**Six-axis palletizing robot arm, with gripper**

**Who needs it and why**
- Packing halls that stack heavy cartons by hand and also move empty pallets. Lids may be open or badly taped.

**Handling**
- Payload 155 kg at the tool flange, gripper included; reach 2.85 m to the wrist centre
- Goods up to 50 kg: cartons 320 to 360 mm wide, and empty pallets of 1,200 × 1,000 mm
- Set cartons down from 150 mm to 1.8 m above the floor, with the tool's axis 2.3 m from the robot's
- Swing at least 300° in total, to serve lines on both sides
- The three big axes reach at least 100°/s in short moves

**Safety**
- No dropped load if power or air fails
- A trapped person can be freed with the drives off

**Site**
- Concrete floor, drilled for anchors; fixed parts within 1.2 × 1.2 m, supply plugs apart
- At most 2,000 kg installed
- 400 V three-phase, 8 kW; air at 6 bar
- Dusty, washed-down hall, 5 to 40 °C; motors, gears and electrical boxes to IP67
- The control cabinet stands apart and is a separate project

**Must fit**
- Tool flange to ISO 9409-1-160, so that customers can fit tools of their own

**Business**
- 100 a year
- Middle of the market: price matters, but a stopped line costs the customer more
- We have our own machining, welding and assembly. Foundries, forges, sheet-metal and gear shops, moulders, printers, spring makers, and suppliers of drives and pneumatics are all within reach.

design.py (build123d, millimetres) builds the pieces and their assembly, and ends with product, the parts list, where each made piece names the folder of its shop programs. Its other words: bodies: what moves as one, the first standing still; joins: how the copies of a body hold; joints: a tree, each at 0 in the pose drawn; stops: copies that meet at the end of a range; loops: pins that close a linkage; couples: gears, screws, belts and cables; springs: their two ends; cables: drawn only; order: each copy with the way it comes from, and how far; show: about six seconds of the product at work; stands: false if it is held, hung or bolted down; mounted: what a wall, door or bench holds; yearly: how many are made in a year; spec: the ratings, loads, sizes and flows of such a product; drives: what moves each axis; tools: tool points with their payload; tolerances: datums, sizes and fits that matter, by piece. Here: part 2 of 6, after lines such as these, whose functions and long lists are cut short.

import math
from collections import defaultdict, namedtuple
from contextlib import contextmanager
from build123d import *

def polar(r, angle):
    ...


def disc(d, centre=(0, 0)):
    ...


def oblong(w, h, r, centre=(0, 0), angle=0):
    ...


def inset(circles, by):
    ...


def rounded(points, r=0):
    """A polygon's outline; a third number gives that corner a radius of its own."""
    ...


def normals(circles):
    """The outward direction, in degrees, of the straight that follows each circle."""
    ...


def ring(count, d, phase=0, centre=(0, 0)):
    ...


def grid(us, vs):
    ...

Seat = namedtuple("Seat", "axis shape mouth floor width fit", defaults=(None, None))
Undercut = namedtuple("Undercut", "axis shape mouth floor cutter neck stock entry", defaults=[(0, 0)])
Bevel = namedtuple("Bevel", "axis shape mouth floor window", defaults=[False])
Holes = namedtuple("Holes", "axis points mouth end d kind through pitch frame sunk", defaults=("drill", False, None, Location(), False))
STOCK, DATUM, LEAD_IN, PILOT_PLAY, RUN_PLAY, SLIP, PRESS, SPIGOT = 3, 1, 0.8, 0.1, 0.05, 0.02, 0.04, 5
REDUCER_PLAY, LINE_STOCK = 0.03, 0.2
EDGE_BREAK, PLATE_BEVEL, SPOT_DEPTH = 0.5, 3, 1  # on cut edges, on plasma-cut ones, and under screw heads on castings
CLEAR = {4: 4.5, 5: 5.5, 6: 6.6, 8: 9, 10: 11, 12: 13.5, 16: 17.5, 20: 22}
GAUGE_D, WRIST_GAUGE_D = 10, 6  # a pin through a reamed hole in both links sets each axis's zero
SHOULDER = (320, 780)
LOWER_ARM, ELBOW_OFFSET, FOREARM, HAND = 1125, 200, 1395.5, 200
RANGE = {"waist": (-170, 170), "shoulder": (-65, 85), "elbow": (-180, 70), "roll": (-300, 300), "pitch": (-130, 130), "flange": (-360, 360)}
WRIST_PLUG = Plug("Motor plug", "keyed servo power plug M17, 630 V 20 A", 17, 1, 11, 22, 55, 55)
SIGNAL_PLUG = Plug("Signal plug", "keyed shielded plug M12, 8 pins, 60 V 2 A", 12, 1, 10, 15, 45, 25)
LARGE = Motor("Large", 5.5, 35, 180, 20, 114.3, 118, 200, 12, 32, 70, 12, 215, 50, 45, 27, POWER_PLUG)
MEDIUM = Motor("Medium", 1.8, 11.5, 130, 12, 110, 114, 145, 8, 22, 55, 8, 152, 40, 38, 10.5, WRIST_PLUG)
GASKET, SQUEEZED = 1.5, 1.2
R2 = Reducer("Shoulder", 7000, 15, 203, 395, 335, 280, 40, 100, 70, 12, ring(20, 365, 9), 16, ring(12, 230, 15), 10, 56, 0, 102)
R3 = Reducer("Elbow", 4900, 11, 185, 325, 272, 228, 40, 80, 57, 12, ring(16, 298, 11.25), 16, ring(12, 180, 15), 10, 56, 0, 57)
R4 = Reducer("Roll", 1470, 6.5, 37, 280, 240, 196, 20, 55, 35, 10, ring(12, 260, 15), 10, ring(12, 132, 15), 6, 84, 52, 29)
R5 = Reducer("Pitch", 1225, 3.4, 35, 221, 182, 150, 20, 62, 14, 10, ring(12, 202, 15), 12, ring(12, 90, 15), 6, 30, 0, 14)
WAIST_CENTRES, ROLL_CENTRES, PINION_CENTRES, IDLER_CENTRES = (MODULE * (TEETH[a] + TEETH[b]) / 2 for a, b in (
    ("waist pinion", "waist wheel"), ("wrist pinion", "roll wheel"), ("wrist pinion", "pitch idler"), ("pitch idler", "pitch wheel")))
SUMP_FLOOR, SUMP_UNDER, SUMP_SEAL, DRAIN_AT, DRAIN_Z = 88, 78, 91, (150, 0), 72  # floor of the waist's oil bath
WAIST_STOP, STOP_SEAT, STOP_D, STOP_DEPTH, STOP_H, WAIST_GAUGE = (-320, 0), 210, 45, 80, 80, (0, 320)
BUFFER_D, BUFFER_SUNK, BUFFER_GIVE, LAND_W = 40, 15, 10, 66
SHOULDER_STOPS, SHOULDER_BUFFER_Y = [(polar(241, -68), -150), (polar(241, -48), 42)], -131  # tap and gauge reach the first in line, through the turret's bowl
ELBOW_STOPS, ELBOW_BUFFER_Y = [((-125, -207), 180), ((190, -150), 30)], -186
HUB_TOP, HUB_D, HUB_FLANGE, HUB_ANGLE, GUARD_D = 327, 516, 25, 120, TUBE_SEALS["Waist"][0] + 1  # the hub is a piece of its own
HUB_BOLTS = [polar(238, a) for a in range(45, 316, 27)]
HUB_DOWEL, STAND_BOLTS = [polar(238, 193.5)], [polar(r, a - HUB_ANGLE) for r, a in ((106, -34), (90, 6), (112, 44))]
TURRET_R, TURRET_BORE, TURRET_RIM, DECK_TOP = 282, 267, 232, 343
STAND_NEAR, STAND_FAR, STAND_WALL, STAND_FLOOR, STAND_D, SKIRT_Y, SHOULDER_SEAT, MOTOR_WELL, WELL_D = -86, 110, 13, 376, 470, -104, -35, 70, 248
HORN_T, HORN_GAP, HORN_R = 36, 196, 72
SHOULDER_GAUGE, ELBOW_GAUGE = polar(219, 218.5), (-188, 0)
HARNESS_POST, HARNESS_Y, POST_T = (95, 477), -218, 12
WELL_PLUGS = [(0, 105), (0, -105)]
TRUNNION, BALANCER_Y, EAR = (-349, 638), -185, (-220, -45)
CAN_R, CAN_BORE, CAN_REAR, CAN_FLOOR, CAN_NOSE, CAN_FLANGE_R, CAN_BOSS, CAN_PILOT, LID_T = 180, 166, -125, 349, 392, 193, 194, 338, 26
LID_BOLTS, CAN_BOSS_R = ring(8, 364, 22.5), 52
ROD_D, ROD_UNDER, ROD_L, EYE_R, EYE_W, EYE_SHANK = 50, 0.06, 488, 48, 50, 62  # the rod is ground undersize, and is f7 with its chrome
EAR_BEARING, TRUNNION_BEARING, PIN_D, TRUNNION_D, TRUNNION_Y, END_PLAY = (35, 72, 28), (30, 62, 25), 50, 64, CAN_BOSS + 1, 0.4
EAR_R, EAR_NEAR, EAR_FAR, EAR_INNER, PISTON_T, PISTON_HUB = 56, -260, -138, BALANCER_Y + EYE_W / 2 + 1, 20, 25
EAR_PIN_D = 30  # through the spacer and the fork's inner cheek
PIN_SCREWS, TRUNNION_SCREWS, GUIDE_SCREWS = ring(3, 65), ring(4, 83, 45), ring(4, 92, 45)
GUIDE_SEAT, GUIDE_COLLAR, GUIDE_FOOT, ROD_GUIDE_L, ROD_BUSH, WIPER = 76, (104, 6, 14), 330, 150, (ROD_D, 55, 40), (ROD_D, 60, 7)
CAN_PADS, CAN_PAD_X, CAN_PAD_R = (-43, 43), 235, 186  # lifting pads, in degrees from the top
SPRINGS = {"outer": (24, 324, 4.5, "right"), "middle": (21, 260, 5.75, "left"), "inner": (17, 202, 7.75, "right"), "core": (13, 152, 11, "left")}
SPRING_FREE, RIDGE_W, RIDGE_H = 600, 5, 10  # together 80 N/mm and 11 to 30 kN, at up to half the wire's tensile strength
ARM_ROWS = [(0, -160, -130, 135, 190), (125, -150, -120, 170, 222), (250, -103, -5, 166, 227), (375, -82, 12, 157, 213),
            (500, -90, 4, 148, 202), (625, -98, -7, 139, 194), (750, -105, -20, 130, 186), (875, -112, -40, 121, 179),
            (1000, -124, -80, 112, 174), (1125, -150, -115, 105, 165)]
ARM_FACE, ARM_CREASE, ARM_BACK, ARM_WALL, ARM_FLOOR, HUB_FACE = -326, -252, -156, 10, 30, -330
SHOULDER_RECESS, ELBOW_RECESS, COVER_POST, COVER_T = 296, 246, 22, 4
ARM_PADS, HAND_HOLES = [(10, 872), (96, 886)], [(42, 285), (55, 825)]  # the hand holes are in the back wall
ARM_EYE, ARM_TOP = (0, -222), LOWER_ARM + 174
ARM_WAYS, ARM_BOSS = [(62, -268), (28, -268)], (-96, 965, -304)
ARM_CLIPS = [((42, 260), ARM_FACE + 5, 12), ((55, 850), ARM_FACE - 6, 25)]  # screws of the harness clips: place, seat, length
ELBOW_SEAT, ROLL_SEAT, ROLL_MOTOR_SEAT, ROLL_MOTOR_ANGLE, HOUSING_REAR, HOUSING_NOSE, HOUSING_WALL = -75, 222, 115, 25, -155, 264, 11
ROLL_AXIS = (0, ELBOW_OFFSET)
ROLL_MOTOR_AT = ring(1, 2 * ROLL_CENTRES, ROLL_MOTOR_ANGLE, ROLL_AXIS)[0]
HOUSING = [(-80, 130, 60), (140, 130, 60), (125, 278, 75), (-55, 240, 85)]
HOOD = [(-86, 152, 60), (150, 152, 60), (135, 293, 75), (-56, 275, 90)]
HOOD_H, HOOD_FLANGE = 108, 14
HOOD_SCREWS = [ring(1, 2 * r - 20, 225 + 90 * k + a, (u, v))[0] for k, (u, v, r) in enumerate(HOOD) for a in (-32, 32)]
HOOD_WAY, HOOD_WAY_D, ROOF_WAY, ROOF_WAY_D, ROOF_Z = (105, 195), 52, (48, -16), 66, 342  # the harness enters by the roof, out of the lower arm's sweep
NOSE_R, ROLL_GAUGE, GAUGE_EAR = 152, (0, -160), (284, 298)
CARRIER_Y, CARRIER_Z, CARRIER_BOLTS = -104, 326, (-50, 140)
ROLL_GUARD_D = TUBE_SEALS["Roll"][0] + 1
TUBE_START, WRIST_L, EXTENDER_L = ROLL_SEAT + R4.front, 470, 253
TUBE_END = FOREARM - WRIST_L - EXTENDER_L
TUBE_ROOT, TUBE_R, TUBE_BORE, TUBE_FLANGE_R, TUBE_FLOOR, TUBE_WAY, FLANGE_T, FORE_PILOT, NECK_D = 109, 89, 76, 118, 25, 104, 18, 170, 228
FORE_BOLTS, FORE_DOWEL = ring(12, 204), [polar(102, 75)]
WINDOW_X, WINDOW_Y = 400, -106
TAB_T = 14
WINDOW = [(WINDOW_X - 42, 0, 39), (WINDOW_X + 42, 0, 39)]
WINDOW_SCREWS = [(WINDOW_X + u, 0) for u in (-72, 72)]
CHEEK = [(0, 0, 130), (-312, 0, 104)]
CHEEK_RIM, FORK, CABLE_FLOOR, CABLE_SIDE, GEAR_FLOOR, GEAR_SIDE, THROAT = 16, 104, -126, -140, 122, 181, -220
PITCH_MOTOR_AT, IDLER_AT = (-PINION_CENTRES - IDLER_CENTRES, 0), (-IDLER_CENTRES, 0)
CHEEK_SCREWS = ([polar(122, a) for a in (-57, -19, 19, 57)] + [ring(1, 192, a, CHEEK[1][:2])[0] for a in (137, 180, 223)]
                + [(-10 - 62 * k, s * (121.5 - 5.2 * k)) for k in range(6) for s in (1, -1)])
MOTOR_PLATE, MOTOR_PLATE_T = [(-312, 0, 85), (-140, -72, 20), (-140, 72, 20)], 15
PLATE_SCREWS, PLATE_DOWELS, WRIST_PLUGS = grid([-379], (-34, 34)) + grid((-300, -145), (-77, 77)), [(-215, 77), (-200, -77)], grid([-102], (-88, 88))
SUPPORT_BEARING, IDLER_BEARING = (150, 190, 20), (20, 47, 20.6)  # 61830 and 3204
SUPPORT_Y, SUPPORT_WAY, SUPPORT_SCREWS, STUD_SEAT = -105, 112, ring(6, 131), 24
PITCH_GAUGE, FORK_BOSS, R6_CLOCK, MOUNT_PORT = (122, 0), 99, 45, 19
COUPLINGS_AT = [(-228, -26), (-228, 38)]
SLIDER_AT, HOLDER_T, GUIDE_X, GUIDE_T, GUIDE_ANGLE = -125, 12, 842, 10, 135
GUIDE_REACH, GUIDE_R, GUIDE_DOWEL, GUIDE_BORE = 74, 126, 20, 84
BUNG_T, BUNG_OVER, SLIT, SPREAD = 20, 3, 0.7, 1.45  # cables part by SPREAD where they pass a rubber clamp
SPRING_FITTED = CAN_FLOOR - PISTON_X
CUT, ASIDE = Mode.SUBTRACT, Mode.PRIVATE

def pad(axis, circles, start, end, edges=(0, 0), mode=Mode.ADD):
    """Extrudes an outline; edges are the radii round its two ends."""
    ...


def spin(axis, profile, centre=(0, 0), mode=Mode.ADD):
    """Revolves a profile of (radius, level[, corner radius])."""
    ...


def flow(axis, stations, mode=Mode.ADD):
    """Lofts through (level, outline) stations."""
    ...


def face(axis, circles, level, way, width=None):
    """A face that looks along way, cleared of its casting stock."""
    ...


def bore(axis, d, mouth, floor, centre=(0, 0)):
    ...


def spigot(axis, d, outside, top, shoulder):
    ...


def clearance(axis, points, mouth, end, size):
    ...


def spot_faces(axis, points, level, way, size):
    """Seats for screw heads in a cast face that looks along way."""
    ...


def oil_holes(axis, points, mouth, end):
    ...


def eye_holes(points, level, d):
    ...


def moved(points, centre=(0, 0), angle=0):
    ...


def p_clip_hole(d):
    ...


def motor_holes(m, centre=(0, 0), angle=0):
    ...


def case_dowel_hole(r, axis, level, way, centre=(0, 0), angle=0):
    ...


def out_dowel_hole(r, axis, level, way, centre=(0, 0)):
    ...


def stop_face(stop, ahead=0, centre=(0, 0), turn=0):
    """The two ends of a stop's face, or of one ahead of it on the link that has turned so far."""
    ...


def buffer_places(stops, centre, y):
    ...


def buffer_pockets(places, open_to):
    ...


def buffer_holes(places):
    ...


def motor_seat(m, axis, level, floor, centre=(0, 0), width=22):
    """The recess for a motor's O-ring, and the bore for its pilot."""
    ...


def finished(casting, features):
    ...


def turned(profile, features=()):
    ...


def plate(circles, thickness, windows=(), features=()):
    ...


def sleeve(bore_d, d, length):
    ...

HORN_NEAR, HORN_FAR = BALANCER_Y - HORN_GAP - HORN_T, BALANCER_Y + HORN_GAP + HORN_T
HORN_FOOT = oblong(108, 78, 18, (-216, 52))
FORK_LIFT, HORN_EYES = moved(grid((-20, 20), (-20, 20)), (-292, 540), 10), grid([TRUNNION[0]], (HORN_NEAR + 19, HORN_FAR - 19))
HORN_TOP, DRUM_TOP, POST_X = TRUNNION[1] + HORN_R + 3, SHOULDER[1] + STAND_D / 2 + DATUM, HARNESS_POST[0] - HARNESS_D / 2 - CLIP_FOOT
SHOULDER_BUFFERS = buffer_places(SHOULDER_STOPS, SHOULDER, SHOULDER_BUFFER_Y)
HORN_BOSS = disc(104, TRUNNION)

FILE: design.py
def turret_casting():
    stand = [(92, 320, 30), (226, 320, 30), (SHOULDER[0] + 8, SHOULDER[1], 222), (SHOULDER[0] - 8, SHOULDER[1], 222)]
    window = rounded([(128, 415), (240, 415), (290, 480), (205, 535), (134, 560)], 30)
    with BuildPart() as turret:
        # Bowl, whose rim rises toward the front
        spin("z", [(208, TURRET_RIM - STOCK), (TURRET_R, TURRET_RIM - STOCK), (TURRET_R, 290, 60), (322, 420), (305, 420), (286, DECK_TOP + 20, 14), (208, DECK_TOP + 20)])
        pad("y", rounded([(-400, 356), (-40, 356, 300), (400, 425), (400, 500), (-400, 500)]), -400, 400, mode=CUT)
        pad("z", oblong(196, 196, 30, polar(WAIST_CENTRES, HUB_ANGLE), HUB_ANGLE), 310, 440, mode=CUT)
        # Horns of the balancer; the near one sweeps out from the bowl, and has a beaded edge
        horn = [(*TRUNNION, HORN_R), (-318, 540, 62), (-262, 520, 50)]
        pad("y", inset(horn, 5), HORN_NEAR + 10, HORN_NEAR - 4, (0, 4))
        pad("y", inset(horn, 15), HORN_NEAR + 10, HORN_NEAR - 4, mode=CUT)
        pad("y", horn, HORN_NEAR + HORN_T, HORN_NEAR + 2, (7, 12))
        flow("z", [(296, oblong(150, 44, 20, (-95, -240))), (345, oblong(215, 76, 24, (-118, -268))), (400, oblong(175, 64, 22, (-178, -322))),
                   (455, oblong(165, 46, 18, (-228, -374))), (510, oblong(146, 30, 13, (-280, -396))), (560, oblong(110, 24, 11, (-315, -398)))])
        pad("y", [(*TRUNNION, HORN_R), (-250, 345, 40), (-198, 352, 20)], HORN_FAR - HORN_T, HORN_FAR - 2, (6, 12))
        flow("z", [(HUB_TOP - 9, HORN_FOOT), (385, oblong(96, 58, 18, (-238, 43))), (490, oblong(90, 26, 12, (-272, 28)))])  # its flared root
        for side, way, eye in zip((HORN_NEAR, HORN_FAR), (-1, 1), HORN_EYES):
            pad("y", HORN_BOSS, side - way * 10, side + way * STOCK)
            pad("z", disc(32, eye), HORN_TOP - 20, HORN_TOP)
            for p in FORK_LIFT:  # bosses for a fork-lift pocket
                pad("y", disc(24, p), side - way * 12, side + way * 5, (0, 3))
        pad("y", disc(TRUNNION_D - 2 * STOCK, TRUNNION), HORN_NEAR - 9, HORN_FAR + 9, mode=CUT)
        pad("z", rounded([(270, -42), (342, -22), (342, 22), (270, 42)], 6), STOP_SEAT + 58, 365, (4, 5))  # lug of the waist stop
        pad("y", oblong(70, 40, 12, (0, 318)), 275, WAIST_GAUGE[1] + 14)  # datum pad
        pad("x", [(HARNESS_Y, HARNESS_POST[1], 14), (HARNESS_Y - 20, 358, 26)], POST_X, POST_X - POST_T, (3, 3))  # post of the harness clip
        # The stand is a closed box; its floor is bolted to the hub, and webs tie it to the bowl
        pad("z", rounded([(70, STAND_NEAR + 8), (150, STAND_NEAR + 8, 20), (150, -170), (250, -60), (250, 60), (112, 200), (112, STAND_FAR - 8, 20), (70, STAND_FAR - 8)], 8),
            HUB_TOP - 9, DECK_TOP + 19)
        pad("y", stand, STAND_NEAR, STAND_FAR, (26, 26))
        room = pad("y", inset(stand, STAND_WALL), STAND_NEAR + STAND_WALL, STAND_FAR - STAND_WALL, (14, 14), ASIDE)
        add(room & pad("x", oblong(STAND_FAR - STAND_NEAR - 2 * STAND_WALL + 1, 800, 20, ((STAND_NEAR + STAND_FAR) / 2, STAND_FLOOR + 400)), 0, 600, mode=ASIDE), mode=CUT)
        pad("y", inset(window, -16), STAND_NEAR - 9, STAND_NEAR + STAND_WALL + 6, (7, 5))  # bead round the window
        pad("y", window, STAND_NEAR - 10, 0, mode=CUT)
        spin("z", [(0, 220), (TURRET_BORE, 220), (TURRET_BORE, HUB_TOP - SPIGOT), (HUB_D / 2 - STOCK, HUB_TOP - SPIGOT), (HUB_D / 2 - STOCK, HUB_TOP - STOCK), (0, HUB_TOP - STOCK)], mode=CUT)
        # Drum of the shoulder reducer
        spin("y", [(0, SKIRT_Y), (STAND_D / 2, SKIRT_Y, 3), (STAND_D / 2, 4, 3), (186, 4, 8), (186, 58, 12), (140, 62, 8),
                   (140, STAND_FAR + 4, 4), (0, STAND_FAR + 4)], SHOULDER)
        pad("y", oblong(70, 100, 12, (SHOULDER[0], SHOULDER[1] + 164)), 0, MOTOR_WELL + 10, (0, 6))  # inside the stand, a rib feeds the motor's wall as it freezes
        pad("y", rounded([p for stop in SHOULDER_STOPS for p in stop_face(stop, 0, SHOULDER)], 3), SHOULDER_BUFFER_Y - 21, STAND_NEAR + 8)
        buffer_pockets(SHOULDER_BUFFERS, -1)
        pad("z", oblong(90, 90, 14, (SHOULDER[0], -44)), DRUM_TOP - 16, DRUM_TOP)  # datum and lifting pad
        spin("y", [(0, -120), (202, -120), (202, SHOULDER_SEAT - STOCK), (R2.pilot / 2 - STOCK, SHOULDER_SEAT - STOCK), (R2.pilot / 2 - STOCK, -20),
                   (171, -20), (171, 42, 5), (LARGE.pilot / 2 - STOCK, 42), (LARGE.pilot / 2 - STOCK, MOTOR_WELL + STOCK),
                   (WELL_D / 2, MOTOR_WELL + STOCK, 4), (WELL_D / 2, 130), (0, 130)], SHOULDER, CUT)
    return turret.part


TURRET_CUTS = [
    face("z", disc(2 * TURRET_R + 8), TURRET_RIM, -1, 23),
    *[Bevel("z", disc(2 * r), TURRET_RIM, TURRET_RIM + 2 * EDGE_BREAK, r == TURRET_BORE) for r in (TURRET_R, TURRET_BORE)],
    Seat("z", disc(HUB_D), HUB_TOP - SPIGOT, HUB_TOP, 54, "bore"),
    face("z", [(80, -80, 24), (160, -140, 24), (200, 0, 24), (122, 175, 24), (80, 100, 24)], HUB_TOP, -1),
    face("z", inset(HORN_FOOT, -6)[:2] + [(-205, 85, 12), (-205, 19, 12)], HUB_TOP, -1),
    face("y", disc(R2.d + 6, SHOULDER), SHOULDER_SEAT, -1, 40),
    bore("y", R2.pilot, SHOULDER_SEAT, -19, SHOULDER),
    face("y", disc(110, TRUNNION), HORN_NEAR, -1),
    bore("y", TRUNNION_D, HORN_NEAR, HORN_NEAR + HORN_T + 1, TRUNNION),
    face("y", disc(238, SHOULDER), MOTOR_WELL, 1, 68),
    *motor_seat(LARGE, "y", MOTOR_WELL, 41, SHOULDER),
    face("y", disc(110, TRUNNION), HORN_FAR, 1),
    bore("y", TRUNNION_D, HORN_FAR, HORN_FAR - HORN_T - 1, TRUNNION),
    *[Bevel("y", HORN_BOSS, side, side - way * EDGE_BREAK) for side, way in ((HORN_NEAR, -1), (HORN_FAR, 1))],
    Holes("z", moved(HUB_BOLTS[1:7] + HUB_BOLTS[9:], angle=HUB_ANGLE), HUB_TOP, HUB_TOP + 38, 16, "tap", True),
    Holes("z", moved(HUB_BOLTS[:1] + HUB_BOLTS[7:9] + STAND_BOLTS, angle=HUB_ANGLE), HUB_TOP, HUB_TOP + 34, 16, "tap"),  # under the far horn and the stand
    Holes("z", moved(HUB_DOWEL, angle=HUB_ANGLE), HUB_TOP, HUB_TOP + 12, 10, "ream"),
    Holes("y", moved(R2.case_holes, SHOULDER), SHOULDER_SEAT, SHOULDER_SEAT + 24, R2.case_screw, "tap"),
    Holes("y", motor_holes(LARGE, SHOULDER), MOTOR_WELL, MOTOR_WELL - 18, LARGE.screw, "tap"),
    case_dowel_hole(R2, "y", SHOULDER_SEAT, 1, SHOULDER, 180),
    clearance("x", [(HARNESS_Y, HARNESS_POST[1])], POST_X, POST_X - POST_T, 6),
    oil_holes("y", moved(WELL_PLUGS, SHOULDER), MOTOR_WELL, 42),
    *buffer_holes(SHOULDER_BUFFERS),
    Holes("z", [WAIST_GAUGE], 298, 338, GAUGE_D, "ream", True),
    Holes("y", moved([SHOULDER_GAUGE], SHOULDER), SKIRT_Y, SKIRT_Y + 20, GAUGE_D, "ream"),
    eye_holes([(SHOULDER[0], -18)], DRUM_TOP, 20),
    eye_holes(HORN_EYES, HORN_TOP, 16),
    *[Holes("y", FORK_LIFT, side + way * 5, side - way * 19, 12, "tap", sunk=True) for side, way in ((HORN_NEAR, -1), (HORN_FAR, 1))],
    Holes("y", moved(TRUNNION_SCREWS, TRUNNION), HORN_NEAR, HORN_NEAR + 16, 8, "tap"),
    Holes("y", moved(TRUNNION_SCREWS, TRUNNION), HORN_FAR, HORN_FAR - 16, 8, "tap")]


def make_turret():
    return finished(turret_casting(), TURRET_CUTS)


def guard_profile(d, length):
    """A cable guard tube: collar, press seat, and a slimmer run through the reducer, hardened and ground for the seal."""
    r = d / 2
    return [(r - 4, -length), (r - 1.5, -length), (r - 0.5, 3 - length), (r - 0.5, -28), (r + PRESS, -26), (r + PRESS, 0),
            (r + 4, 0), (r + 4, 3), (r - 2, 3), (r - 4, 1)]


WAIST_GUARD = guard_profile(GUARD_D, HUB_TOP - DRAIN_Z + 2)
ROLL_GUARD = guard_profile(ROLL_GUARD_D, TUBE_START - ROLL_MOTOR_SEAT + 4)


def make_waist_guard_tube():
    return turned(WAIST_GUARD)


def make_roll_guard_tube():
    return turned(ROLL_GUARD)


# ---------------------------------------------------------------- balancer
def spring_ridges(axis, level, way):
    for wire, d, *_ in SPRINGS.values():
        r = d / 2 - wire - 1.5
        spin(axis, [(r - RIDGE_W, level - way), (r, level - way), (r, level + way * RIDGE_H, 2), (r - RIDGE_W, level + way * RIDGE_H, 2)])


def balancer_housing_casting():
    with BuildPart() as can:
        spin("x", [(0, CAN_REAR - STOCK), (CAN_FLANGE_R, CAN_REAR - STOCK), (CAN_FLANGE_R, -96, 8), (CAN_R, -84, 12), (CAN_R, 362, 20), (128, 366, 8),
                   (118, CAN_NOSE, 10), (0, CAN_NOSE)])
        pad("y", disc(2 * CAN_BOSS_R), -CAN_BOSS - STOCK, CAN_BOSS + STOCK)
        boss = pad("z", oblong(84, 50, 8, (CAN_PAD_X, 0)), CAN_R - 8, CAN_PAD_R, (0, 3), ASIDE)
        add([Rot(angle, 0, 0) * boss for angle in CAN_PADS])
        spin("x", [(0, -140), (CAN_BORE, -140), (CAN_BORE, -110), (CAN_R - 10, -90, 20), (CAN_R - 10, CAN_FLOOR, 8), (52, CAN_FLOOR), (50, GUIDE_FOOT, 3),
                   (GUIDE_SEAT / 2 - STOCK, GUIDE_FOOT), (GUIDE_SEAT / 2 - STOCK, 410), (0, 410)], mode=CUT)
        pad("x", disc(GUIDE_COLLAR[0] - 2 * STOCK), CAN_NOSE, CAN_NOSE - GUIDE_COLLAR[2] + STOCK, mode=CUT)
        for s in (-1, 1):  # floors of the bearings' seats
            pad("y", disc(76), s * CAN_BORE, s * CAN_R)
        spring_ridges("x", CAN_FLOOR, -1)
        for p in ring(4, 2 * CAN_FLANGE_R + 16, 45):  # notches for prying and clamping
            pad("x", disc(36, p), CAN_REAR - 9, CAN_REAR + 11, (0, 2), CUT)
    return can.part


CAN_NIPPLES, CAN_LEDGE = grid([0], [s * (TRUNNION_Y - TRUNNION_BEARING[2] / 2) for s in (-1, 1)]), TRUNNION_Y - TRUNNION_BEARING[2] - END_PLAY
BALANCER_HOUSING_CUTS = [
    face("x", disc(2 * CAN_FLANGE_R + 6), CAN_REAR, -1, 38),
    bore("x", CAN_PILOT, CAN_REAR, CAN_REAR + SPIGOT + 1),
    Seat("x", disc(GUIDE_COLLAR[0] + 1), CAN_NOSE, CAN_NOSE - GUIDE_COLLAR[2], 22),
    Bevel("x", disc(GUIDE_COLLAR[0] + 1), CAN_NOSE, CAN_NOSE - EDGE_BREAK, True),
    bore("x", GUIDE_SEAT, CAN_NOSE - GUIDE_COLLAR[2], GUIDE_FOOT - 1),
    Holes("x", GUIDE_SCREWS, CAN_NOSE - GUIDE_COLLAR[2], CAN_NOSE - GUIDE_COLLAR[2] - 14, 6, "tap"),
    *[Holes("z", grid((CAN_PAD_X - 22, CAN_PAD_X + 22), [0]), CAN_PAD_R, CAN_R - 11, 10, "tap", True, frame=Rot(angle, 0, 0), sunk=True) for angle in CAN_PADS],
    *[cut for s in (-1, 1) for cut in (face("y", disc(110), s * CAN_BOSS, s), bore("y", TRUNNION_BEARING[1] + SLIP, s * CAN_BOSS, s * CAN_LEDGE),
                                       Seat("y", disc(TRUNNION_BEARING[1] - 7), s * CAN_LEDGE, s * (CAN_BORE - 1)))],
    Holes("z", CAN_NIPPLES, CAN_BOSS_R, CAN_BOSS_R - 8, 6, "tap"),
    Holes("z", CAN_NIPPLES, CAN_BOSS_R, TRUNNION_BEARING[1] / 2 - 1, 3, through=True),  # grease ways
    Holes("x", LID_BOLTS, CAN_REAR, CAN_REAR + 22, 10, "tap")]


def make_balancer_housing():
    return finished(balancer_housing_casting(), BALANCER_HOUSING_CUTS)


def balancer_lid_casting():
    with BuildPart() as lid:
        spin("z", [(0, 14), (160, 14, 8), (162, -SPIGOT - STOCK), (CAN_PILOT / 2 + STOCK, -SPIGOT - STOCK), (CAN_PILOT / 2 + STOCK, -STOCK),
                   (CAN_FLANGE_R, -STOCK), (CAN_FLANGE_R, LID_T, 4), (160, LID_T, 10), (150, LID_T + 6, 10), (0, LID_T + 6)])
    return lid.part


BALANCER_LID_CUTS = [face("z", disc(CAN_PILOT + 12), -SPIGOT, -1, 26), spigot("z", CAN_PILOT, 2 * CAN_FLANGE_R + 6, -SPIGOT, 0),
                     spot_faces("z", LID_BOLTS, LID_T, 1, 10), clearance("z", LID_BOLTS, 0, LID_T, 10),
                     oil_holes("z", [(0, 0)], LID_T + 6, 14)]  # for the breather, or a screw that unloads the ear pin


def make_balancer_lid():
    return finished(balancer_lid_casting(), BALANCER_LID_CUTS)


def spring_plate_casting():
    with BuildPart() as seat:
        spin("z", [(0, -PISTON_T - STOCK), (30, -PISTON_T - STOCK), (32, -PISTON_T), (157, -PISTON_T, 8), (157, 0, 2),
                   (57, 0), (55, PISTON_HUB, 3), (32, PISTON_HUB), (30, PISTON_HUB + STOCK), (0, PISTON_HUB + STOCK)])
        spring_ridges("z", 0, 1)
    return seat.part


SPRING_PLATE_CUTS = [face("z", disc(68), -PISTON_T, -1), face("z", disc(68), PISTON_HUB, 1), Seat("z", disc(33), -PISTON_T, 0),
                     clearance("z", [(0, 0)], PISTON_HUB, 0, 20)]
BALANCER_ROD_CUTS = [Holes("z", [(0, 0)], 0, 36, 20, "tap"), Holes("z", [(0, 0)], ROD_L, ROD_L - 36, 20, "tap")]
EYE = [(0, 0, EYE_R), (9 - EYE_SHANK, 16, 12), (9 - EYE_SHANK, -16, 12)]
EYE_FLANK = Pos(0, 0, EYE_W / 2) * Rot(0, 0, normals(EYE)[0]) * Pos(0, 8, 0)
ROD_EYE_CUTS = [bore("z", EAR_BEARING[1] + SLIP, EYE_W, -0.5), face("x", oblong(70, EYE_W + 10, 11, (0, EYE_W / 2)), -EYE_SHANK, -1),
                Holes("x", [(0, EYE_W / 2)], -EYE_SHANK, 3 - EAR_BEARING[1] / 2, 20, "tap", True),
                Holes("x", [(0, 0)], EYE_R, EAR_BEARING[1] / 2 - 3, 6, "tap", True, frame=EYE_FLANK)]  # for the grease nipple
EAR_PIN_R, PIN_L, PIN_HEAD, PIN_SHOULDER = (PIN_D - RUN_PLAY) / 2, EAR_FAR - EAR_NEAR, 8, EAR_NEAR - BALANCER_Y + EAR_BEARING[2] / 2
EAR_JOURNAL, EAR_TIP, EAR_ABUTMENT = (EAR_BEARING[0] + PRESS / 4) / 2, (EAR_PIN_D - RUN_PLAY) / 2, 21
EAR_PIN = [(0, -PIN_L), (EAR_TIP - 1, -PIN_L), (EAR_TIP, 2 - PIN_L), (EAR_TIP, PIN_SHOULDER), (EAR_ABUTMENT, PIN_SHOULDER),
           (EAR_PIN_R, PIN_SHOULDER + 8), (EAR_PIN_R, 0), (39.5, 0), (39.5, PIN_HEAD - 1), (38.5, PIN_HEAD), (0, PIN_HEAD)]
# The bearing is pressed onto the spacer's neck on the bench; the pin, coated with assembly paste, slides through both by hand
SPACER_BORE, SPACER_NECK, SPACER_L = EAR_PIN_D / 2, END_PLAY - EAR_BEARING[2], EAR_INNER - BALANCER_Y - EAR_BEARING[2] / 2 - END_PLAY
EYE_SPACER = [(SPACER_BORE + LEAD_IN, SPACER_NECK), (EAR_JOURNAL - 0.5, SPACER_NECK), (EAR_JOURNAL, SPACER_NECK + 1.5), (EAR_JOURNAL, 0), (EAR_ABUTMENT, 0),
              (EAR_ABUTMENT, SPACER_L - 1), (EAR_ABUTMENT - 1, SPACER_L), (SPACER_BORE, SPACER_L), (SPACER_BORE, SPACER_NECK + LEAD_IN)]
EAR_PIN_CUTS = [clearance("z", PIN_SCREWS, PIN_HEAD, 0, 6)]
THRUST, JOURNAL_L = HORN_T + HORN_GAP - TRUNNION_Y, TRUNNION_BEARING[2]
JOURNAL_R, TRUNNION_R = (TRUNNION_BEARING[0] + PRESS / 4) / 2, (TRUNNION_D - RUN_PLAY) / 2
TRUNNION_PIN = [(0, -THRUST - JOURNAL_L), (JOURNAL_R - 1, -THRUST - JOURNAL_L), (JOURNAL_R, 2 - THRUST - JOURNAL_L), (JOURNAL_R, -THRUST), (18, -THRUST), (20, 2 - THRUST),
                (TRUNNION_R - 1, 2 - THRUST), (TRUNNION_R, 3 - THRUST), (TRUNNION_R, 0), (49.5, 0), (49.5, PIN_HEAD - 1), (48.5, PIN_HEAD), (0, PIN_HEAD)]
TRUNNION_PIN_CUTS = [clearance("z", TRUNNION_SCREWS, PIN_HEAD, 0, 8)]
GUIDE_FIT, WIPER_FLOOR = (GUIDE_SEAT - RUN_PLAY) / 2, -WIPER[2] - 1  # the guide slips in and is screwed on, so that nothing closes its bushes
ROD_GUIDE_CUTS = [clearance("z", GUIDE_SCREWS, -GUIDE_COLLAR[1], -GUIDE_COLLAR[2], 6)]
ROD_GUIDE = [(ROD_BUSH[1] / 2 + 1, -ROD_GUIDE_L), (GUIDE_FIT - 3, -ROD_GUIDE_L), (GUIDE_FIT - 3, GUIDE_FOOT - CAN_NOSE - 8), (GUIDE_FIT, GUIDE_FOOT - CAN_NOSE),
             (GUIDE_FIT, -GUIDE_COLLAR[2]), (GUIDE_COLLAR[0] / 2, -GUIDE_COLLAR[2]), (GUIDE_COLLAR[0] / 2, -GUIDE_COLLAR[1]), (GUIDE_SEAT / 2, -GUIDE_COLLAR[1]),
             (GUIDE_SEAT / 2, 0), (WIPER[1] / 2 + LEAD_IN, 0), (WIPER[1] / 2, -LEAD_IN),
             (WIPER[1] / 2, WIPER_FLOOR), (ROD_BUSH[1] / 2 + 1, WIPER_FLOOR), (ROD_BUSH[1] / 2, WIPER_FLOOR - 2), (ROD_BUSH[1] / 2, 2 - ROD_GUIDE_L)]


def make_rod_guide():
    return turned(ROD_GUIDE, ROD_GUIDE_CUTS)


def make_eye_spacer():
    return turned(EYE_SPACER)


def make_spring_plate():
    return finished(spring_plate_casting(), SPRING_PLATE_CUTS)


def make_balancer_rod():
    return plate(disc(ROD_D - ROD_UNDER), ROD_L, features=BALANCER_ROD_CUTS)


def make_rod_eye():
    return plate(EYE, EYE_W, features=ROD_EYE_CUTS)


def make_ear_pin():
    return turned(EAR_PIN, EAR_PIN_CUTS)


def make_trunnion_pin():
    return turned(TRUNNION_PIN, TRUNNION_PIN_CUTS)


def coil(wire, d, *_, length=SPRING_FITTED):
    return sleeve(d - 2 * wire, d, length)


def make_outer_spring():
    return coil(*SPRINGS["outer"])


def make_middle_spring():
    return coil(*SPRINGS["middle"])


def make_inner_spring():
    return coil(*SPRINGS["inner"])


def make_core_spring():
    return coil(*SPRINGS["core"])


# ---------------------------------------------------------------- lower arm
SHOULDER_OUT, ELBOW_OUT, ELBOW = SHOULDER_SEAT - R2.front, ELBOW_SEAT - R3.front, (0, LOWER_ARM)
ARM_HUBS = [(R2, (0, 0), SHOULDER_OUT, SHOULDER_RECESS, 200), (R3, ELBOW, ELBOW_OUT, ELBOW_RECESS, 172)]
ELBOW_BUFFERS, STRIKE = buffer_places(ELBOW_STOPS, ELBOW, ELBOW_BUFFER_Y), BUFFER_GIVE + 1


def arm_section(rear, flat_rear, flat_front, front):
    return rounded([(flat_rear, ARM_FACE), (flat_front, ARM_FACE), (front, ARM_CREASE), (front, ARM_BACK, 30), (rear, ARM_BACK, 30), (rear, ARM_CREASE)], 22)


def lower_arm_casting():
    stations = [(z, arm_section(*row)) for z, *row in ARM_ROWS]
    with BuildPart() as arm:
        flow("z", stations)
        room = flow("z", [(z, inset(section, ARM_WALL)) for z, section in stations[1:-1]], ASIDE)
        for _, centre, out, recess, r in ARM_HUBS:
            spin("y", [(0, HUB_FACE), (recess / 2 + 20, HUB_FACE, 8), (r, ARM_CREASE - 8, 30), (r, out + SPIGOT - 2, 6), (0, out + SPIGOT - 2)], centre)
            room -= pad("y", disc(recess + 32, centre), -400, 0, mode=ASIDE)
        pad("y", [(*EAR, EAR_R), (-90, -120, 40), (-100, 85, 40)], EAR_NEAR + 2, EAR_FAR, (14, 6))
        pad("y", disc(82, EAR), EAR_NEAR + 9, EAR_NEAR - STOCK)
        for stop, end in zip(SHOULDER_STOPS, RANGE["shoulder"]):  # lugs that meet the shoulder's stops
            inner, outer = sorted(stop_face(stop, STRIKE, turn=end), key=lambda p: math.hypot(*p))
            angle, back = math.degrees(math.atan2(inner[1], inner[0])), math.copysign(1, end)
            root = tuple(a + 0.36 * (a - b) for a, b in zip(inner, outer))
            lug = rounded([root, outer, polar(268, angle + 10 * back), polar(184, angle + 28 * back)], 5)
            pad("y", lug, ARM_BACK - 1, SKIRT_Y - 5, (0, 3))
            room -= pad("y", inset(lug, -14), ARM_BACK, ARM_BACK - 26, mode=ASIDE)
        for seat in ([(-125, -165), (-125, -250), (-100, -275), (-84, -250), (-84, -165)], [*stop_face(ELBOW_STOPS[1]), (148, -128), (136, -180), (156, -250), (176, -250)]):
            seat = rounded(moved(seat, ELBOW), 5)  # seats of the elbow's buffers
            room -= pad("y", seat, ARM_BACK - 2, ELBOW_BUFFER_Y - 36, (3, 4))
        pad("y", [(ELBOW_GAUGE[0], LOWER_ARM, 13), (-155, LOWER_ARM, 26)], ARM_BACK - 1, ARM_BACK - 25, (0, 4))
        for w, h, centre in ((48, 34, (62, 388)), (44, 30, ARM_CLIPS[1][0]), *[(22, 44, p) for p in ARM_PADS], (22, 34, (100, 628))):
            pad("y", oblong(w, h, 8, centre), ARM_FACE + 5, ARM_FACE - 6, (0, 3))  # pads for equipment
        pad("y", disc(24, ARM_BOSS[:2]), ARM_CREASE - 8, ARM_BOSS[2], (0, 3))  # boss for a hose bracket
        for centre in (ARM_CLIPS[0][0], (124, 238)):
            pad("y", oblong(18, 48, 8, centre), ARM_FACE - 5, ARM_FACE + 5, (0, 3), CUT)  # screw pockets
        add(room, mode=CUT)
        for reducer, centre, out, recess, r in ARM_HUBS:
            floor, wall = out - ARM_FLOOR, recess / 2 + 12
            gallery = spin("y", [(wall, floor - 8, 6), (r - 11, floor - 8, 6), (r - 11, ARM_CREASE - 8, 20), (wall + 10, -290, 4), (wall, -290, 4)], centre, ASIDE)
            add(gallery - pad("y", oblong(260, 350, 10, (-215, -60)), -400, 0, mode=ASIDE), mode=CUT)  # the hub is cored, but for the balancer's fork
            pad("y", disc(reducer.bore + 30, centre), out, out + SPIGOT + STOCK)
            spin("y", [(0, -340), (recess / 2 + 7, -340), (recess / 2, HUB_FACE + 6, 8), (recess / 2, floor - STOCK, 6), (28, floor - STOCK, 5),
                       (24, floor - COVER_POST, 3), (0, floor - COVER_POST)], centre, CUT)
            spin("y", [(0, -100), (reducer.bore / 2 - STOCK, -100), (reducer.bore / 2 - STOCK, out + STOCK), (reducer.bore / 2 - 46, out + STOCK),
                       (reducer.bore / 2 - 52, out - 10, 4), (0, out - 10)], centre, CUT)
        pad("z", disc(38, ARM_EYE), ARM_TOP - 46, ARM_TOP)
        gap = pad("y", oblong(220, 300, 10, (-220, -60)), BALANCER_Y - EYE_W / 2 - 2, BALANCER_Y + EYE_W / 2 + 2, mode=ASIDE)
        add(gap - pad("y", disc(346), -400, 0, mode=ASIDE), mode=CUT)  # fork for the balancer's eye
        pad("y", disc(PIN_D - 6, EAR), EAR_INNER + 2, EAR_INNER - STOCK)  # boss that backs the bearing
        pad("y", disc(PIN_D - 2 * STOCK, EAR), -300, BALANCER_Y, mode=CUT)
        pad("y", disc(EAR_PIN_D - 2 * STOCK, EAR), BALANCER_Y, -100, mode=CUT)
        pad("y", disc(92, EAR), EAR_NEAR - STOCK, HUB_FACE, mode=CUT)
        pad("z", oblong(100, 70, 30, ARM_WAYS[0]), 90, 200, mode=CUT)  # ways of the harness
        pad("z", oblong(100, 70, 30, ARM_WAYS[1]), 950, 1050, mode=CUT)
        buffer_pockets(ELBOW_BUFFERS, 1)
        for centre in HAND_HOLES:
            pad("y", oblong(70, 110, 34, centre), ARM_BACK + 1, ARM_BACK - 30, mode=CUT)
    return arm.part

LOWER_ARM_CUTS = [
    *[cut for r, centre, out, *_ in ARM_HUBS for cut in (
        Holes("y", [centre], out - ARM_FLOOR - COVER_POST, out - 10, 8, "tap", True),
        face("y", disc(r.bore + 36, centre), out + SPIGOT, 1, 24),
        Bevel("y", disc(r.bore + 30, centre), out + SPIGOT, out + SPIGOT - EDGE_BREAK),
        Seat("y", disc(r.bore, centre), out + SPIGOT, out, 52, "bore"),
        face("y", disc(2 * math.hypot(*r.out_holes[0]) + 28, centre), out - ARM_FLOOR, -1, 28),
        out_dowel_hole(r, "y", out, -1, centre),
        clearance("y", moved(r.out_holes, centre), out, out - ARM_FLOOR, r.out_screw))],
    face("y", disc(88, EAR), EAR_NEAR, -1),
    bore("y", PIN_D, EAR_NEAR, BALANCER_Y - EYE_W / 2, EAR),
    face("y", disc(PIN_D - 2, EAR), EAR_INNER, -1),
    bore("y", EAR_PIN_D, EAR_INNER, EAR_FAR + 5, EAR),
    Holes("y", moved(PIN_SCREWS, EAR), EAR_NEAR, EAR_NEAR + 15, 6, "tap"),
    *[clearance("y", [p], seat, ARM_FACE + ARM_WALL, 6) for p, seat, _ in ARM_CLIPS],
    Holes("y", [p for centre in ARM_PADS for p in ring(2, 22, 90, centre)], ARM_FACE - 6, ARM_FACE + ARM_WALL, 8, "tap", True, sunk=True),
    Holes("y", [ARM_BOSS[:2]], ARM_BOSS[2], ARM_BOSS[2] + 14, 8, "tap", sunk=True),
    Holes("y", [SHOULDER_GAUGE], SKIRT_Y - 5, ARM_BACK - 2, GAUGE_D, "ream", True),
    Holes("y", moved([ELBOW_GAUGE], ELBOW), ARM_BACK - 1, ARM_BACK - 25, GAUGE_D, "ream", True),
    eye_holes([ARM_EYE], ARM_TOP, 16),
    *buffer_holes(ELBOW_BUFFERS)]
SHOULDER_COVER_FLAT = (disc(SHOULDER_RECESS - 6), COVER_T, [disc(CLEAR[8])])
ELBOW_COVER_FLAT = (disc(ELBOW_RECESS - 6), COVER_T, [disc(CLEAR[8])])


def make_lower_arm():
    return finished(lower_arm_casting(), LOWER_ARM_CUTS)


def make_shoulder_cover():
    return plate(*SHOULDER_COVER_FLAT)


def make_elbow_cover():
    return plate(*ELBOW_COVER_FLAT)


# ---------------------------------------------------------------- arm housing
ROLL_GEARS = ROLL_MOTOR_SEAT + MEDIUM.reach + 2  # front of the teeth
BULKHEAD, ROLL_PLUG, ROLL_PLUG_Z, ROLL_DRAIN, ROLL_DRAIN_Z, HOUSING_EYE = ROLL_MOTOR_SEAT + 27, (162, 45), 348, (160, 136), 70, (124, 30)
ELBOW_LUG = rounded([p for stop, end in zip(ELBOW_STOPS, RANGE["elbow"]) for p in stop_face(stop, STRIKE, turn=end)], 5)


def arm_housing_casting():
    with BuildPart() as housing:
        pad("x", HOUSING, HOUSING_REAR + 5, 205, (0, 40))
        pad("x", HOOD, HOUSING_REAR - STOCK, HOUSING_REAR + 24, (0, 8))
        spin("x", [(0, 150), (128, 150), (136, 180, 30), (NOSE_R, 208, 20), (NOSE_R, HOUSING_NOSE, 4), (0, HOUSING_NOSE)], ROLL_AXIS)
        pad("x", [(0, ELBOW_OFFSET + ROLL_GAUGE[1], 13), (0, ELBOW_OFFSET - NOSE_R + 20, 22)], 228, HOUSING_NOSE - 5, (4, 2))  # boss of the roll's gauge pin
        for x in CARRIER_BOLTS:
            pad("z", oblong(44, 60, 12, (x, CARRIER_Y)), 255, CARRIER_Z)
        pad("z", [(*ROLL_PLUG, 17), (*HOUSING_EYE, 19)], 300, ROLL_PLUG_Z)
        pad("y", ELBOW_LUG, -100, ELBOW_BUFFER_Y - 26, (0, 4))  # lug of the elbow stops
        pad("x", inset(HOUSING, HOUSING_WALL), HOUSING_REAR + 22, ROLL_MOTOR_SEAT - STOCK, (5, 5), CUT)
        mouth = pad("x", inset(HOOD, 23), HOUSING_REAR - 9, HOUSING_REAR + 28, mode=ASIDE)
        add(mouth & pad("x", inset(HOUSING, HOUSING_WALL + 1), HOUSING_REAR, HOUSING_REAR + 30, mode=ASIDE), mode=CUT)
        pad("x", inset(HOOD, 23), HOUSING_REAR - 9, HOUSING_REAR + 22 - HOUSING_WALL, mode=CUT)  # a web closes the step from the flange down to the roof
        pad("z", disc(ROOF_WAY_D + 20, ROOF_WAY), ROOF_Z - 28, ROOF_Z, (4, 4))
        pad("z", disc(ROOF_WAY_D, ROOF_WAY), ROOF_Z - 30, ROOF_Z + 1, mode=CUT)
        # Drum of the elbow reducer, and the well of its motor
        spin("y", [(0, -143), (177, -143, 4), (177, -40, 10), (152, -36, 8), (152, 2, 10), (135, 10, 10), (135, 204, 4), (0, 204)])
        pad("x", oblong(50, 36, 10, (-117, 0)), -170, ELBOW_GAUGE[0] - 13)  # datum pad
        spin("y", [(0, -150), (167, -150), (167, ELBOW_SEAT - STOCK), (R3.pilot / 2 - STOCK, ELBOW_SEAT - STOCK), (R3.pilot / 2 - STOCK, -60), (140, -60),
                   (140, -11, 5), (122, -4, 5), (122, 42, 5), (LARGE.pilot / 2 - STOCK, 42), (LARGE.pilot / 2 - STOCK, MOTOR_WELL + STOCK),
                   (WELL_D / 2, MOTOR_WELL + STOCK, 4), (WELL_D / 2, 220), (0, 220)], mode=CUT)
        # Gear chamber and seat of the roll reducer
        wall, seat, rim = R4.pilot / 2 + 3, R4.pilot / 2 - STOCK, R4.d / 2 + 4
        spin("x", [(0, 100), (ROLL_GUARD_D / 2 - STOCK, 100), (ROLL_GUARD_D / 2 - STOCK, BULKHEAD), (108, BULKHEAD, 8), (wall, 182, 8), (wall, 206), (seat, 206),
                   (seat, ROLL_SEAT + STOCK), (rim, ROLL_SEAT + STOCK), (rim, 280), (0, 280)], ROLL_AXIS, CUT)
        pad("x", [(138, 132, 44), (124, 276, 58), (30, 205, 50)], BULKHEAD + 1, 186, (6, 20), CUT)
        pad("x", disc(64, ROLL_MOTOR_AT), 100, 160, mode=CUT)
    return housing.part


ARM_HOUSING_CUTS = [
    face("y", disc(R3.d + 6), ELBOW_SEAT, -1, 36),
    bore("y", R3.pilot, ELBOW_SEAT, -59),
    Seat("y", disc(LARGE.pilot), 41, MOTOR_WELL + STOCK + 1, 22, "bore"),  # the motor's pilot, from the reducer's side
    face("y", disc(238), MOTOR_WELL, 1, 68),
    *motor_seat(LARGE._replace(pilot=LARGE.pilot - LINE_STOCK), "y", MOTOR_WELL, MOTOR_WELL - 3),  # only its recess and lead-in
    face("x", inset(HOOD, -2), HOUSING_REAR, -1, 28),
    face("x", oblong(134, 134, 26, ROLL_MOTOR_AT, ROLL_MOTOR_ANGLE), ROLL_MOTOR_SEAT, -1),
    face("x", disc(62, ROLL_AXIS), ROLL_MOTOR_SEAT, -1),
    *motor_seat(MEDIUM, "x", ROLL_MOTOR_SEAT, ROLL_MOTOR_SEAT + SPIGOT, ROLL_MOTOR_AT, 26),
    bore("x", ROLL_GUARD_D, ROLL_MOTOR_SEAT, BULKHEAD + 1, ROLL_AXIS),
    face("x", disc(R4.d + 5, ROLL_AXIS), ROLL_SEAT, 1, 30),
    bore("x", R4.pilot, ROLL_SEAT, 205, ROLL_AXIS),
    Holes("y", R3.case_holes, ELBOW_SEAT, ELBOW_SEAT + 24, R3.case_screw, "tap"),
    Holes("y", motor_holes(LARGE), MOTOR_WELL, MOTOR_WELL - 18, LARGE.screw, "tap"),
    oil_holes("y", WELL_PLUGS, MOTOR_WELL, 42),
    Holes("x", moved(R4.case_holes, ROLL_AXIS), ROLL_SEAT, ROLL_SEAT - 18, R4.case_screw, "tap"),
    Holes("x", motor_holes(MEDIUM, ROLL_MOTOR_AT, ROLL_MOTOR_ANGLE), ROLL_MOTOR_SEAT, ROLL_MOTOR_SEAT + 16, MEDIUM.screw, "tap"),
    Holes("x", HOOD_SCREWS, HOUSING_REAR, HOUSING_REAR + 13, 6, "tap"),
    Holes("z", grid(CARRIER_BOLTS, [CARRIER_Y]), CARRIER_Z, CARRIER_Z - 18, 8, "tap"),
    case_dowel_hole(R3, "y", ELBOW_SEAT, 1, angle=180),
    case_dowel_hole(R4, "x", ROLL_SEAT, -1, ROLL_AXIS),
    Holes("y", [ELBOW_GAUGE], -142, -122, GAUGE_D, "ream"),
    Holes("x", moved([ROLL_GAUGE], ROLL_AXIS), HOUSING_NOSE - 5, HOUSING_NOSE - 25, GAUGE_D, "ream"),
    eye_holes([HOUSING_EYE], ROLL_PLUG_Z, 12),
    oil_holes("z", [ROLL_DRAIN], ROLL_DRAIN_Z, 92),
    oil_holes("z", [ROLL_PLUG], ROLL_PLUG_Z, 296)]


def make_arm_housing():
    return finished(arm_housing_casting(), ARM_HOUSING_CUTS)


HOOD_BACK, RIB_SIDES = HOUSING_REAR - HOOD_H, (-1, 1, 1, -1)
HOOD_RIBS = [(u + side * (r - 6), v + math.copysign(14, 220 - v)) for (u, v, r), side in zip(HOOD, RIB_SIDES)]  # their toes


def rear_cover_casting():
    dome = lambda wall: [(HOUSING_REAR - depth, inset(HOOD, by + wall)) for depth, by in ((8, 17), (40, 19), (72, 25), (HOOD_H - wall, 44))]
    with BuildPart() as cover:
        pad("x", HOOD, HOUSING_REAR + STOCK, HOUSING_REAR - HOOD_FLANGE, (0, 3))
        flow("x", dome(0))
        fillet(cover.edges().group_by(Axis.X)[0], 18)
        rib = rounded([(HOUSING_REAR - 8, 0), (HOUSING_REAR - 62, 10), (HOUSING_REAR - 76, 24), (HOUSING_REAR - 8, 24)], 3)
        for toe, side in zip(HOOD_RIBS, RIB_SIDES):  # ribs on both flanks
            add(Pos(0, *toe) * Rot(180 * (side > 0), 0, 0) * pad("z", rib, -5, 5, (2.5, 2.5), ASIDE))
        room = flow("x", [*dome(7)[:-1], (HOOD_BACK + 7, inset(HOOD, 47))], ASIDE)
        add(room.fillet(11, room.edges().group_by(Axis.X)[0]), mode=CUT)  # the wall stays even round the crown
        pad("x", inset(HOOD, 25), HOUSING_REAR + 9, HOUSING_REAR - 12, mode=CUT)
        pad("x", disc(HOOD_WAY_D + 14, HOOD_WAY), HOOD_BACK + 2, HOOD_BACK + BUNG_T + 1, (0, 2))  # way of the elbow motor's cables
        pad("x", disc(HOOD_WAY_D, HOOD_WAY), HOOD_BACK - 1, HOOD_BACK + 30, mode=CUT)
    return cover.part


REAR_COVER_CUTS = [face("x", inset(HOOD, -2), HOUSING_REAR, 1, 30), spot_faces("x", HOOD_SCREWS, HOUSING_REAR - HOOD_FLANGE, -1, 6),
                   clearance("x", HOOD_SCREWS, HOUSING_REAR, HOUSING_REAR - HOOD_FLANGE, 6)]
REAR_GASKET_FLAT = (HOOD, GASKET, [inset(HOOD, 23), *[disc(CLEAR[6], p) for p in HOOD_SCREWS]])


def make_rear_cover():
    return finished(rear_cover_casting(), REAR_COVER_CUTS)


def make_rear_gasket():
    return plate(*REAR_GASKET_FLAT)


# ---------------------------------------------------------------- forearm
def forearm_tube_casting():
    rim, floor = TUBE_START - SPIGOT - STOCK, TUBE_START + TUBE_FLOOR + STOCK
    with BuildPart() as tube:
        spin("x", [(0, rim), (TUBE_ROOT, rim), (TUBE_ROOT, 300, 30), (102, 325, 60), (103, 420, 300), (TUBE_R, 530, 300), (TUBE_R, TUBE_END - 48, 20), (TUBE_FLANGE_R, TUBE_END - 30, 6),
                   (TUBE_FLANGE_R, TUBE_END + STOCK), (0, TUBE_END + STOCK)])
        flow("y", [(-70, inset(WINDOW, -26)), (WINDOW_Y - STOCK, inset(WINDOW, -10))])
        pad("y", oblong(40, 28, 8, (556, 0)), -80, -95, (0, 3))  # pad for a hose bracket
        pad("x", [(*ROLL_GAUGE, 12), (0, 4 - TUBE_ROOT, 24)], *GAUGE_EAR, (2, 2))  # ear of the roll's gauge pin
        for angle in range(45, 360, 90):  # tabs for the clamps, which are milled off
            pad("x", oblong(46, 34, 6, polar(123, angle), angle), rim, rim + TAB_T)
        spin("x", [(0, 250), (R4.bore / 2 - STOCK, 250), (R4.bore / 2 - STOCK, TUBE_START - STOCK), (TUBE_WAY / 2, TUBE_START - STOCK), (TUBE_WAY / 2, floor), (86, floor, 6),
                   (88, 420, 300), (TUBE_BORE + 1, 530, 300), (TUBE_BORE + 1, 700), (0, 700)], mode=CUT)
        pad("y", inset(WINDOW, 17), -60, -120, mode=CUT)
    return tube.part


FOREARM_TUBE_CUTS = [
    face("x", disc(2 * TUBE_FLANGE_R + 6), TUBE_END, 1, 48),
    bore("x", FORE_PILOT, TUBE_END, TUBE_END - SPIGOT - 1),
    Seat("x", disc(300), TUBE_START - SPIGOT - STOCK, TUBE_START - SPIGOT - STOCK + TAB_T + 1, 151 - TUBE_ROOT),
    face("x", disc(2 * TUBE_ROOT + 2), TUBE_START - SPIGOT, -1, 32),
    Seat("x", disc(R4.bore), TUBE_START - SPIGOT, TUBE_START, 50, "bore"),
    Undercut("x", disc(2 * math.hypot(*R4.out_holes[0]) + 26), TUBE_START + TUBE_FLOOR, TUBE_START + TUBE_FLOOR + 8, 80, 20, 27),  # seat of the reducer's screws
    face("y", inset(WINDOW, -14), WINDOW_Y, -1),
    clearance("x", R4.out_holes, TUBE_START, TUBE_START + TUBE_FLOOR, R4.out_screw),
    Holes("x", FORE_BOLTS, TUBE_END, TUBE_END - 25, 10, "tap"),
    Holes("x", FORE_DOWEL, TUBE_END, TUBE_END - 12, 10, "ream"),
    out_dowel_hole(R4, "x", TUBE_START, 1),
    Holes("x", [ROLL_GAUGE], *GAUGE_EAR, GAUGE_D, "ream", True),
    Holes("y", WINDOW_SCREWS, WINDOW_Y, WINDOW_Y + 13, 5, "tap")]
WINDOW_COVER_FLAT = (WINDOW, COVER_T, [disc(6, p) for p in WINDOW_SCREWS])
WINDOW_GASKET_FLAT = (WINDOW, GASKET, [inset(WINDOW, 17), *[disc(CLEAR[5], p) for p in WINDOW_SCREWS]])


def make_forearm_tube():
    return finished(forearm_tube_casting(), FOREARM_TUBE_CUTS)


def make_window_cover():
    return plate(*WINDOW_COVER_FLAT)


def make_window_gasket():
    return plate(*WINDOW_GASKET_FLAT)


WRIST_X, GUIDE_SCREW = TUBE_END + EXTENDER_L, polar(GUIDE_R, GUIDE_ANGLE)
EXTENDER_ENDS = [(TUBE_END, -1, TUBE_FLANGE_R), (WRIST_X, 1, NECK_D / 2)]  # face, the way that it looks, rim
EXTENDER_SPIGOT, COLLAR_R = (FORE_PILOT - RUN_PLAY - PILOT_PLAY) / 2, TUBE_R + 2  # eased, so that spigot and dowel both go in


def arm_extender(stock=0):
    """As cast, with stock on its spigots and flanges, or as turned."""
    with BuildPart() as extender:
        pad("x", disc(2 * TUBE_R), TUBE_END, WRIST_X)
        for x, way, rim in EXTENDER_ENDS:
            tip, r, back = SPIGOT + stock, EXTENDER_SPIGOT + stock, -FLANGE_T - stock
            lead_in = [(r, tip)] if stock else [(r - LEAD_IN, tip), (r, tip - LEAD_IN)]
            edge = [(rim + stock, stock), (rim + stock, back)] if stock else [(rim - EDGE_BREAK, 0), (rim, -EDGE_BREAK), (rim, back + EDGE_BREAK), (rim - EDGE_BREAK, back)]
            end = [(0, tip), *lead_in, (r, stock), *edge, (COLLAR_R, back), (COLLAR_R, -FLANGE_T - 8), (TUBE_R - 1, -FLANGE_T - 22), (0, -FLANGE_T - 22)]
            spin("x", [(radius, x + way * level) for radius, level in end])
        pad("x", oblong(56, 22, 8, polar(GUIDE_R - 17, GUIDE_ANGLE), GUIDE_ANGLE), GUIDE_X, GUIDE_X + 14)  # lug of the hose guide
        pad("x", disc(2 * TUBE_BORE), TUBE_END - 10, WRIST_X + 10, mode=CUT)
    return extender.part


ARM_EXTENDER_CUTS = [
    *[cut for x, way, _ in EXTENDER_ENDS for cut in (
        clearance("x", FORE_BOLTS, x, x - way * FLANGE_T, 10),
        Holes("x", FORE_DOWEL, x, x - way * FLANGE_T, 10, "ream", True))],
    Holes("x", [GUIDE_SCREW], GUIDE_X, GUIDE_X + 14, 8, "tap", True),
    Holes("x", [polar(GUIDE_R - GUIDE_DOWEL, GUIDE_ANGLE)], GUIDE_X, GUIDE_X + 14, 6, "ream", True)]


def make_arm_extender():
    return finished(arm_extender(), ARM_EXTENDER_CUTS)


# ---------------------------------------------------------------- wrist
def wrist_housing_casting():
    with BuildPart() as wrist:
        pad("x", disc(NECK_D), -WRIST_L - STOCK, -436, (0, 6))
        flow("x", [(-445, oblong(218, 218, 105)), (-390, oblong(236, 220, 85)), (-320, oblong(250, 222, 60)), (THROAT, oblong(250, 230, 45))])
        pad("y", CHEEK, -FORK, CABLE_SIDE - STOCK, (6, 0))
        pad("y", CHEEK, FORK, GEAR_SIDE + STOCK, (6, 0))
        for y in (-123, 123):  # datum pads
            pad("x", oblong(22, 50, 6, (y, 0)), 120, CHEEK[0][2] + DATUM)
        pad("y", disc(R5.d + 6), FORK + 1, FORK_BOSS, (0, 2))  # boss for the reducer's screws
        for angle in (-45, 45):  # ears for the clamps
            pad("y", oblong(36, 30, 8, polar(CHEEK[0][2], angle), angle), FORK + 2, GEAR_FLOOR)
        pad("x", disc(FORE_PILOT - 2 * STOCK), -480, -420, mode=CUT)
        flow("x", [(-430, oblong(186, 186, 88)), (-380, oblong(204, 196, 68)), (-320, oblong(206, 198, 48)), (THROAT - 10, oblong(206, 204, 34))], CUT)
        pad("y", inset(CHEEK, CHEEK_RIM), CABLE_FLOOR, -160, (4, 0), CUT)
        pad("y", inset(CHEEK, CHEEK_RIM - 1), GEAR_FLOOR + STOCK, 200, mode=CUT)
        pad("y", oblong(138, 138, 28, PITCH_MOTOR_AT), 60, 130, mode=CUT)
        pad("y", oblong(40, 26, 8, (PITCH_MOTOR_AT[0] - 58, 0)), 60, 130, mode=CUT)  # lets the motor's sockets pass
        pad("y", [(-335, 0, 54), (-295, 0, 54)], -60, -130, mode=CUT)  # way of the flange motor's cable
        pad("y", disc(R5.pilot - 2 * STOCK), 90, 130, mode=CUT)
        pad("y", disc(SUPPORT_BEARING[1] - 10), -90, -130, mode=CUT)
    return wrist.part


WRIST_HOUSING_CUTS = [
    face("y", inset(CHEEK, -3), CABLE_SIDE, -1, 22),
    bore("y", SUPPORT_BEARING[1] + SLIP, CABLE_FLOOR, 1 - FORK),  # no shoulder: the bearing floats, and the reducer alone locates the hand
    face("y", inset(CHEEK, -3), GEAR_SIDE, 1, 22),
    face("y", inset(CHEEK, CHEEK_RIM), GEAR_FLOOR, 1),
    bore("y", R5.pilot - 2 * LINE_STOCK, GEAR_FLOOR, FORK_BOSS - 1),
    Undercut("y", disc(R5.pilot), FORK_BOSS - 1, GEAR_FLOOR + 1, 125, 60, LINE_STOCK),  # finished through the bearing's seat, in that seat's clamping
    face("x", disc(NECK_D + 6), -WRIST_L, -1, 40),
    bore("x", FORE_PILOT, -WRIST_L, SPIGOT + 1 - WRIST_L),
    Holes("x", FORE_BOLTS, -WRIST_L, 25 - WRIST_L, 10, "tap"),
    Holes("x", FORE_DOWEL, -WRIST_L, 12 - WRIST_L, 10, "ream"),
    Holes("y", CHEEK_SCREWS, CABLE_SIDE, CABLE_SIDE + 13, 6, "tap"),
    Holes("y", CHEEK_SCREWS, GEAR_SIDE, GEAR_SIDE - 13, 6, "tap"),
    Holes("y", R5.case_holes, GEAR_FLOOR, FORK_BOSS, R5.case_screw, "tap", True),
    case_dowel_hole(R5, "y", GEAR_FLOOR, -1),
    Holes("y", [PITCH_GAUGE], CABLE_SIDE, -FORK, WRIST_GAUGE_D, "ream", True),
    *[Holes("y", moved(p_clip_hole(plug.d), p, math.copysign(90, p[1])), CABLE_FLOOR, CABLE_FLOOR + 11, 5, "tap") for plug, p in zip((WRIST_PLUG, SIGNAL_PLUG), COUPLINGS_AT)],
    Holes("y", PLATE_SCREWS, GEAR_FLOOR, GEAR_FLOOR - 12, 6, "tap"),
    Holes("y", [IDLER_AT], GEAR_FLOOR, FORK, 8, "tap", True),
    oil_holes("y", WRIST_PLUGS, GEAR_FLOOR, FORK),
    Holes("y", PLATE_DOWELS, GEAR_FLOOR, GEAR_FLOOR - 12, 10, "ream")]


def make_wrist_housing():
    return finished(wrist_housing_casting(), WRIST_HOUSING_CUTS)


WRIST_COVER_RIM = 6


def wrist_cover_casting():
    with BuildPart() as cover:
        pad("z", CHEEK, -STOCK, WRIST_COVER_RIM, (0, 2))
        pad("z", inset(CHEEK, 15), 0, 19, (0, 10))
        spin("z", [(0, 15), (62, 15), (58, 25, 3), (50, 25, 2), (47, 21), (0, 21)])
        pad("z", oblong(44, 30, 8, (-245, 0)), 15, 22, (0, 2))
        pad("z", inset(CHEEK, 20), -9, 14, (0, 5), CUT)
    return cover.part


WRIST_COVER_CUTS = [face("z", inset(CHEEK, -3), 0, -1, 26), spot_faces("z", CHEEK_SCREWS, WRIST_COVER_RIM, 1, 6),
                    clearance("z", [*CHEEK_SCREWS, PITCH_GAUGE], 0, WRIST_COVER_RIM, 6)]
WRIST_GASKET_FLAT = (CHEEK, GASKET, [inset(CHEEK, CHEEK_RIM), *[disc(CLEAR[6], p) for p in [*CHEEK_SCREWS, PITCH_GAUGE]]])
MOTOR_PLATE_FLAT = (MOTOR_PLATE, MOTOR_PLATE_T, [disc(MEDIUM.pilot - 4, PITCH_MOTOR_AT)],
                    [*motor_seat(MEDIUM, "z", 0, MOTOR_PLATE_T + 0.5, PITCH_MOTOR_AT), clearance("z", PLATE_SCREWS, 0, MOTOR_PLATE_T, 6),
                     Holes("z", motor_holes(MEDIUM, PITCH_MOTOR_AT), 0, MOTOR_PLATE_T, MEDIUM.screw, "tap", True),
                     Holes("z", [(u, -v) for u, v in PLATE_DOWELS], 0, MOTOR_PLATE_T, 10 + PILOT_PLAY, through=True), Holes("z", [IDLER_AT], 0, MOTOR_PLATE_T, STUD_SEAT, "ream", True)])
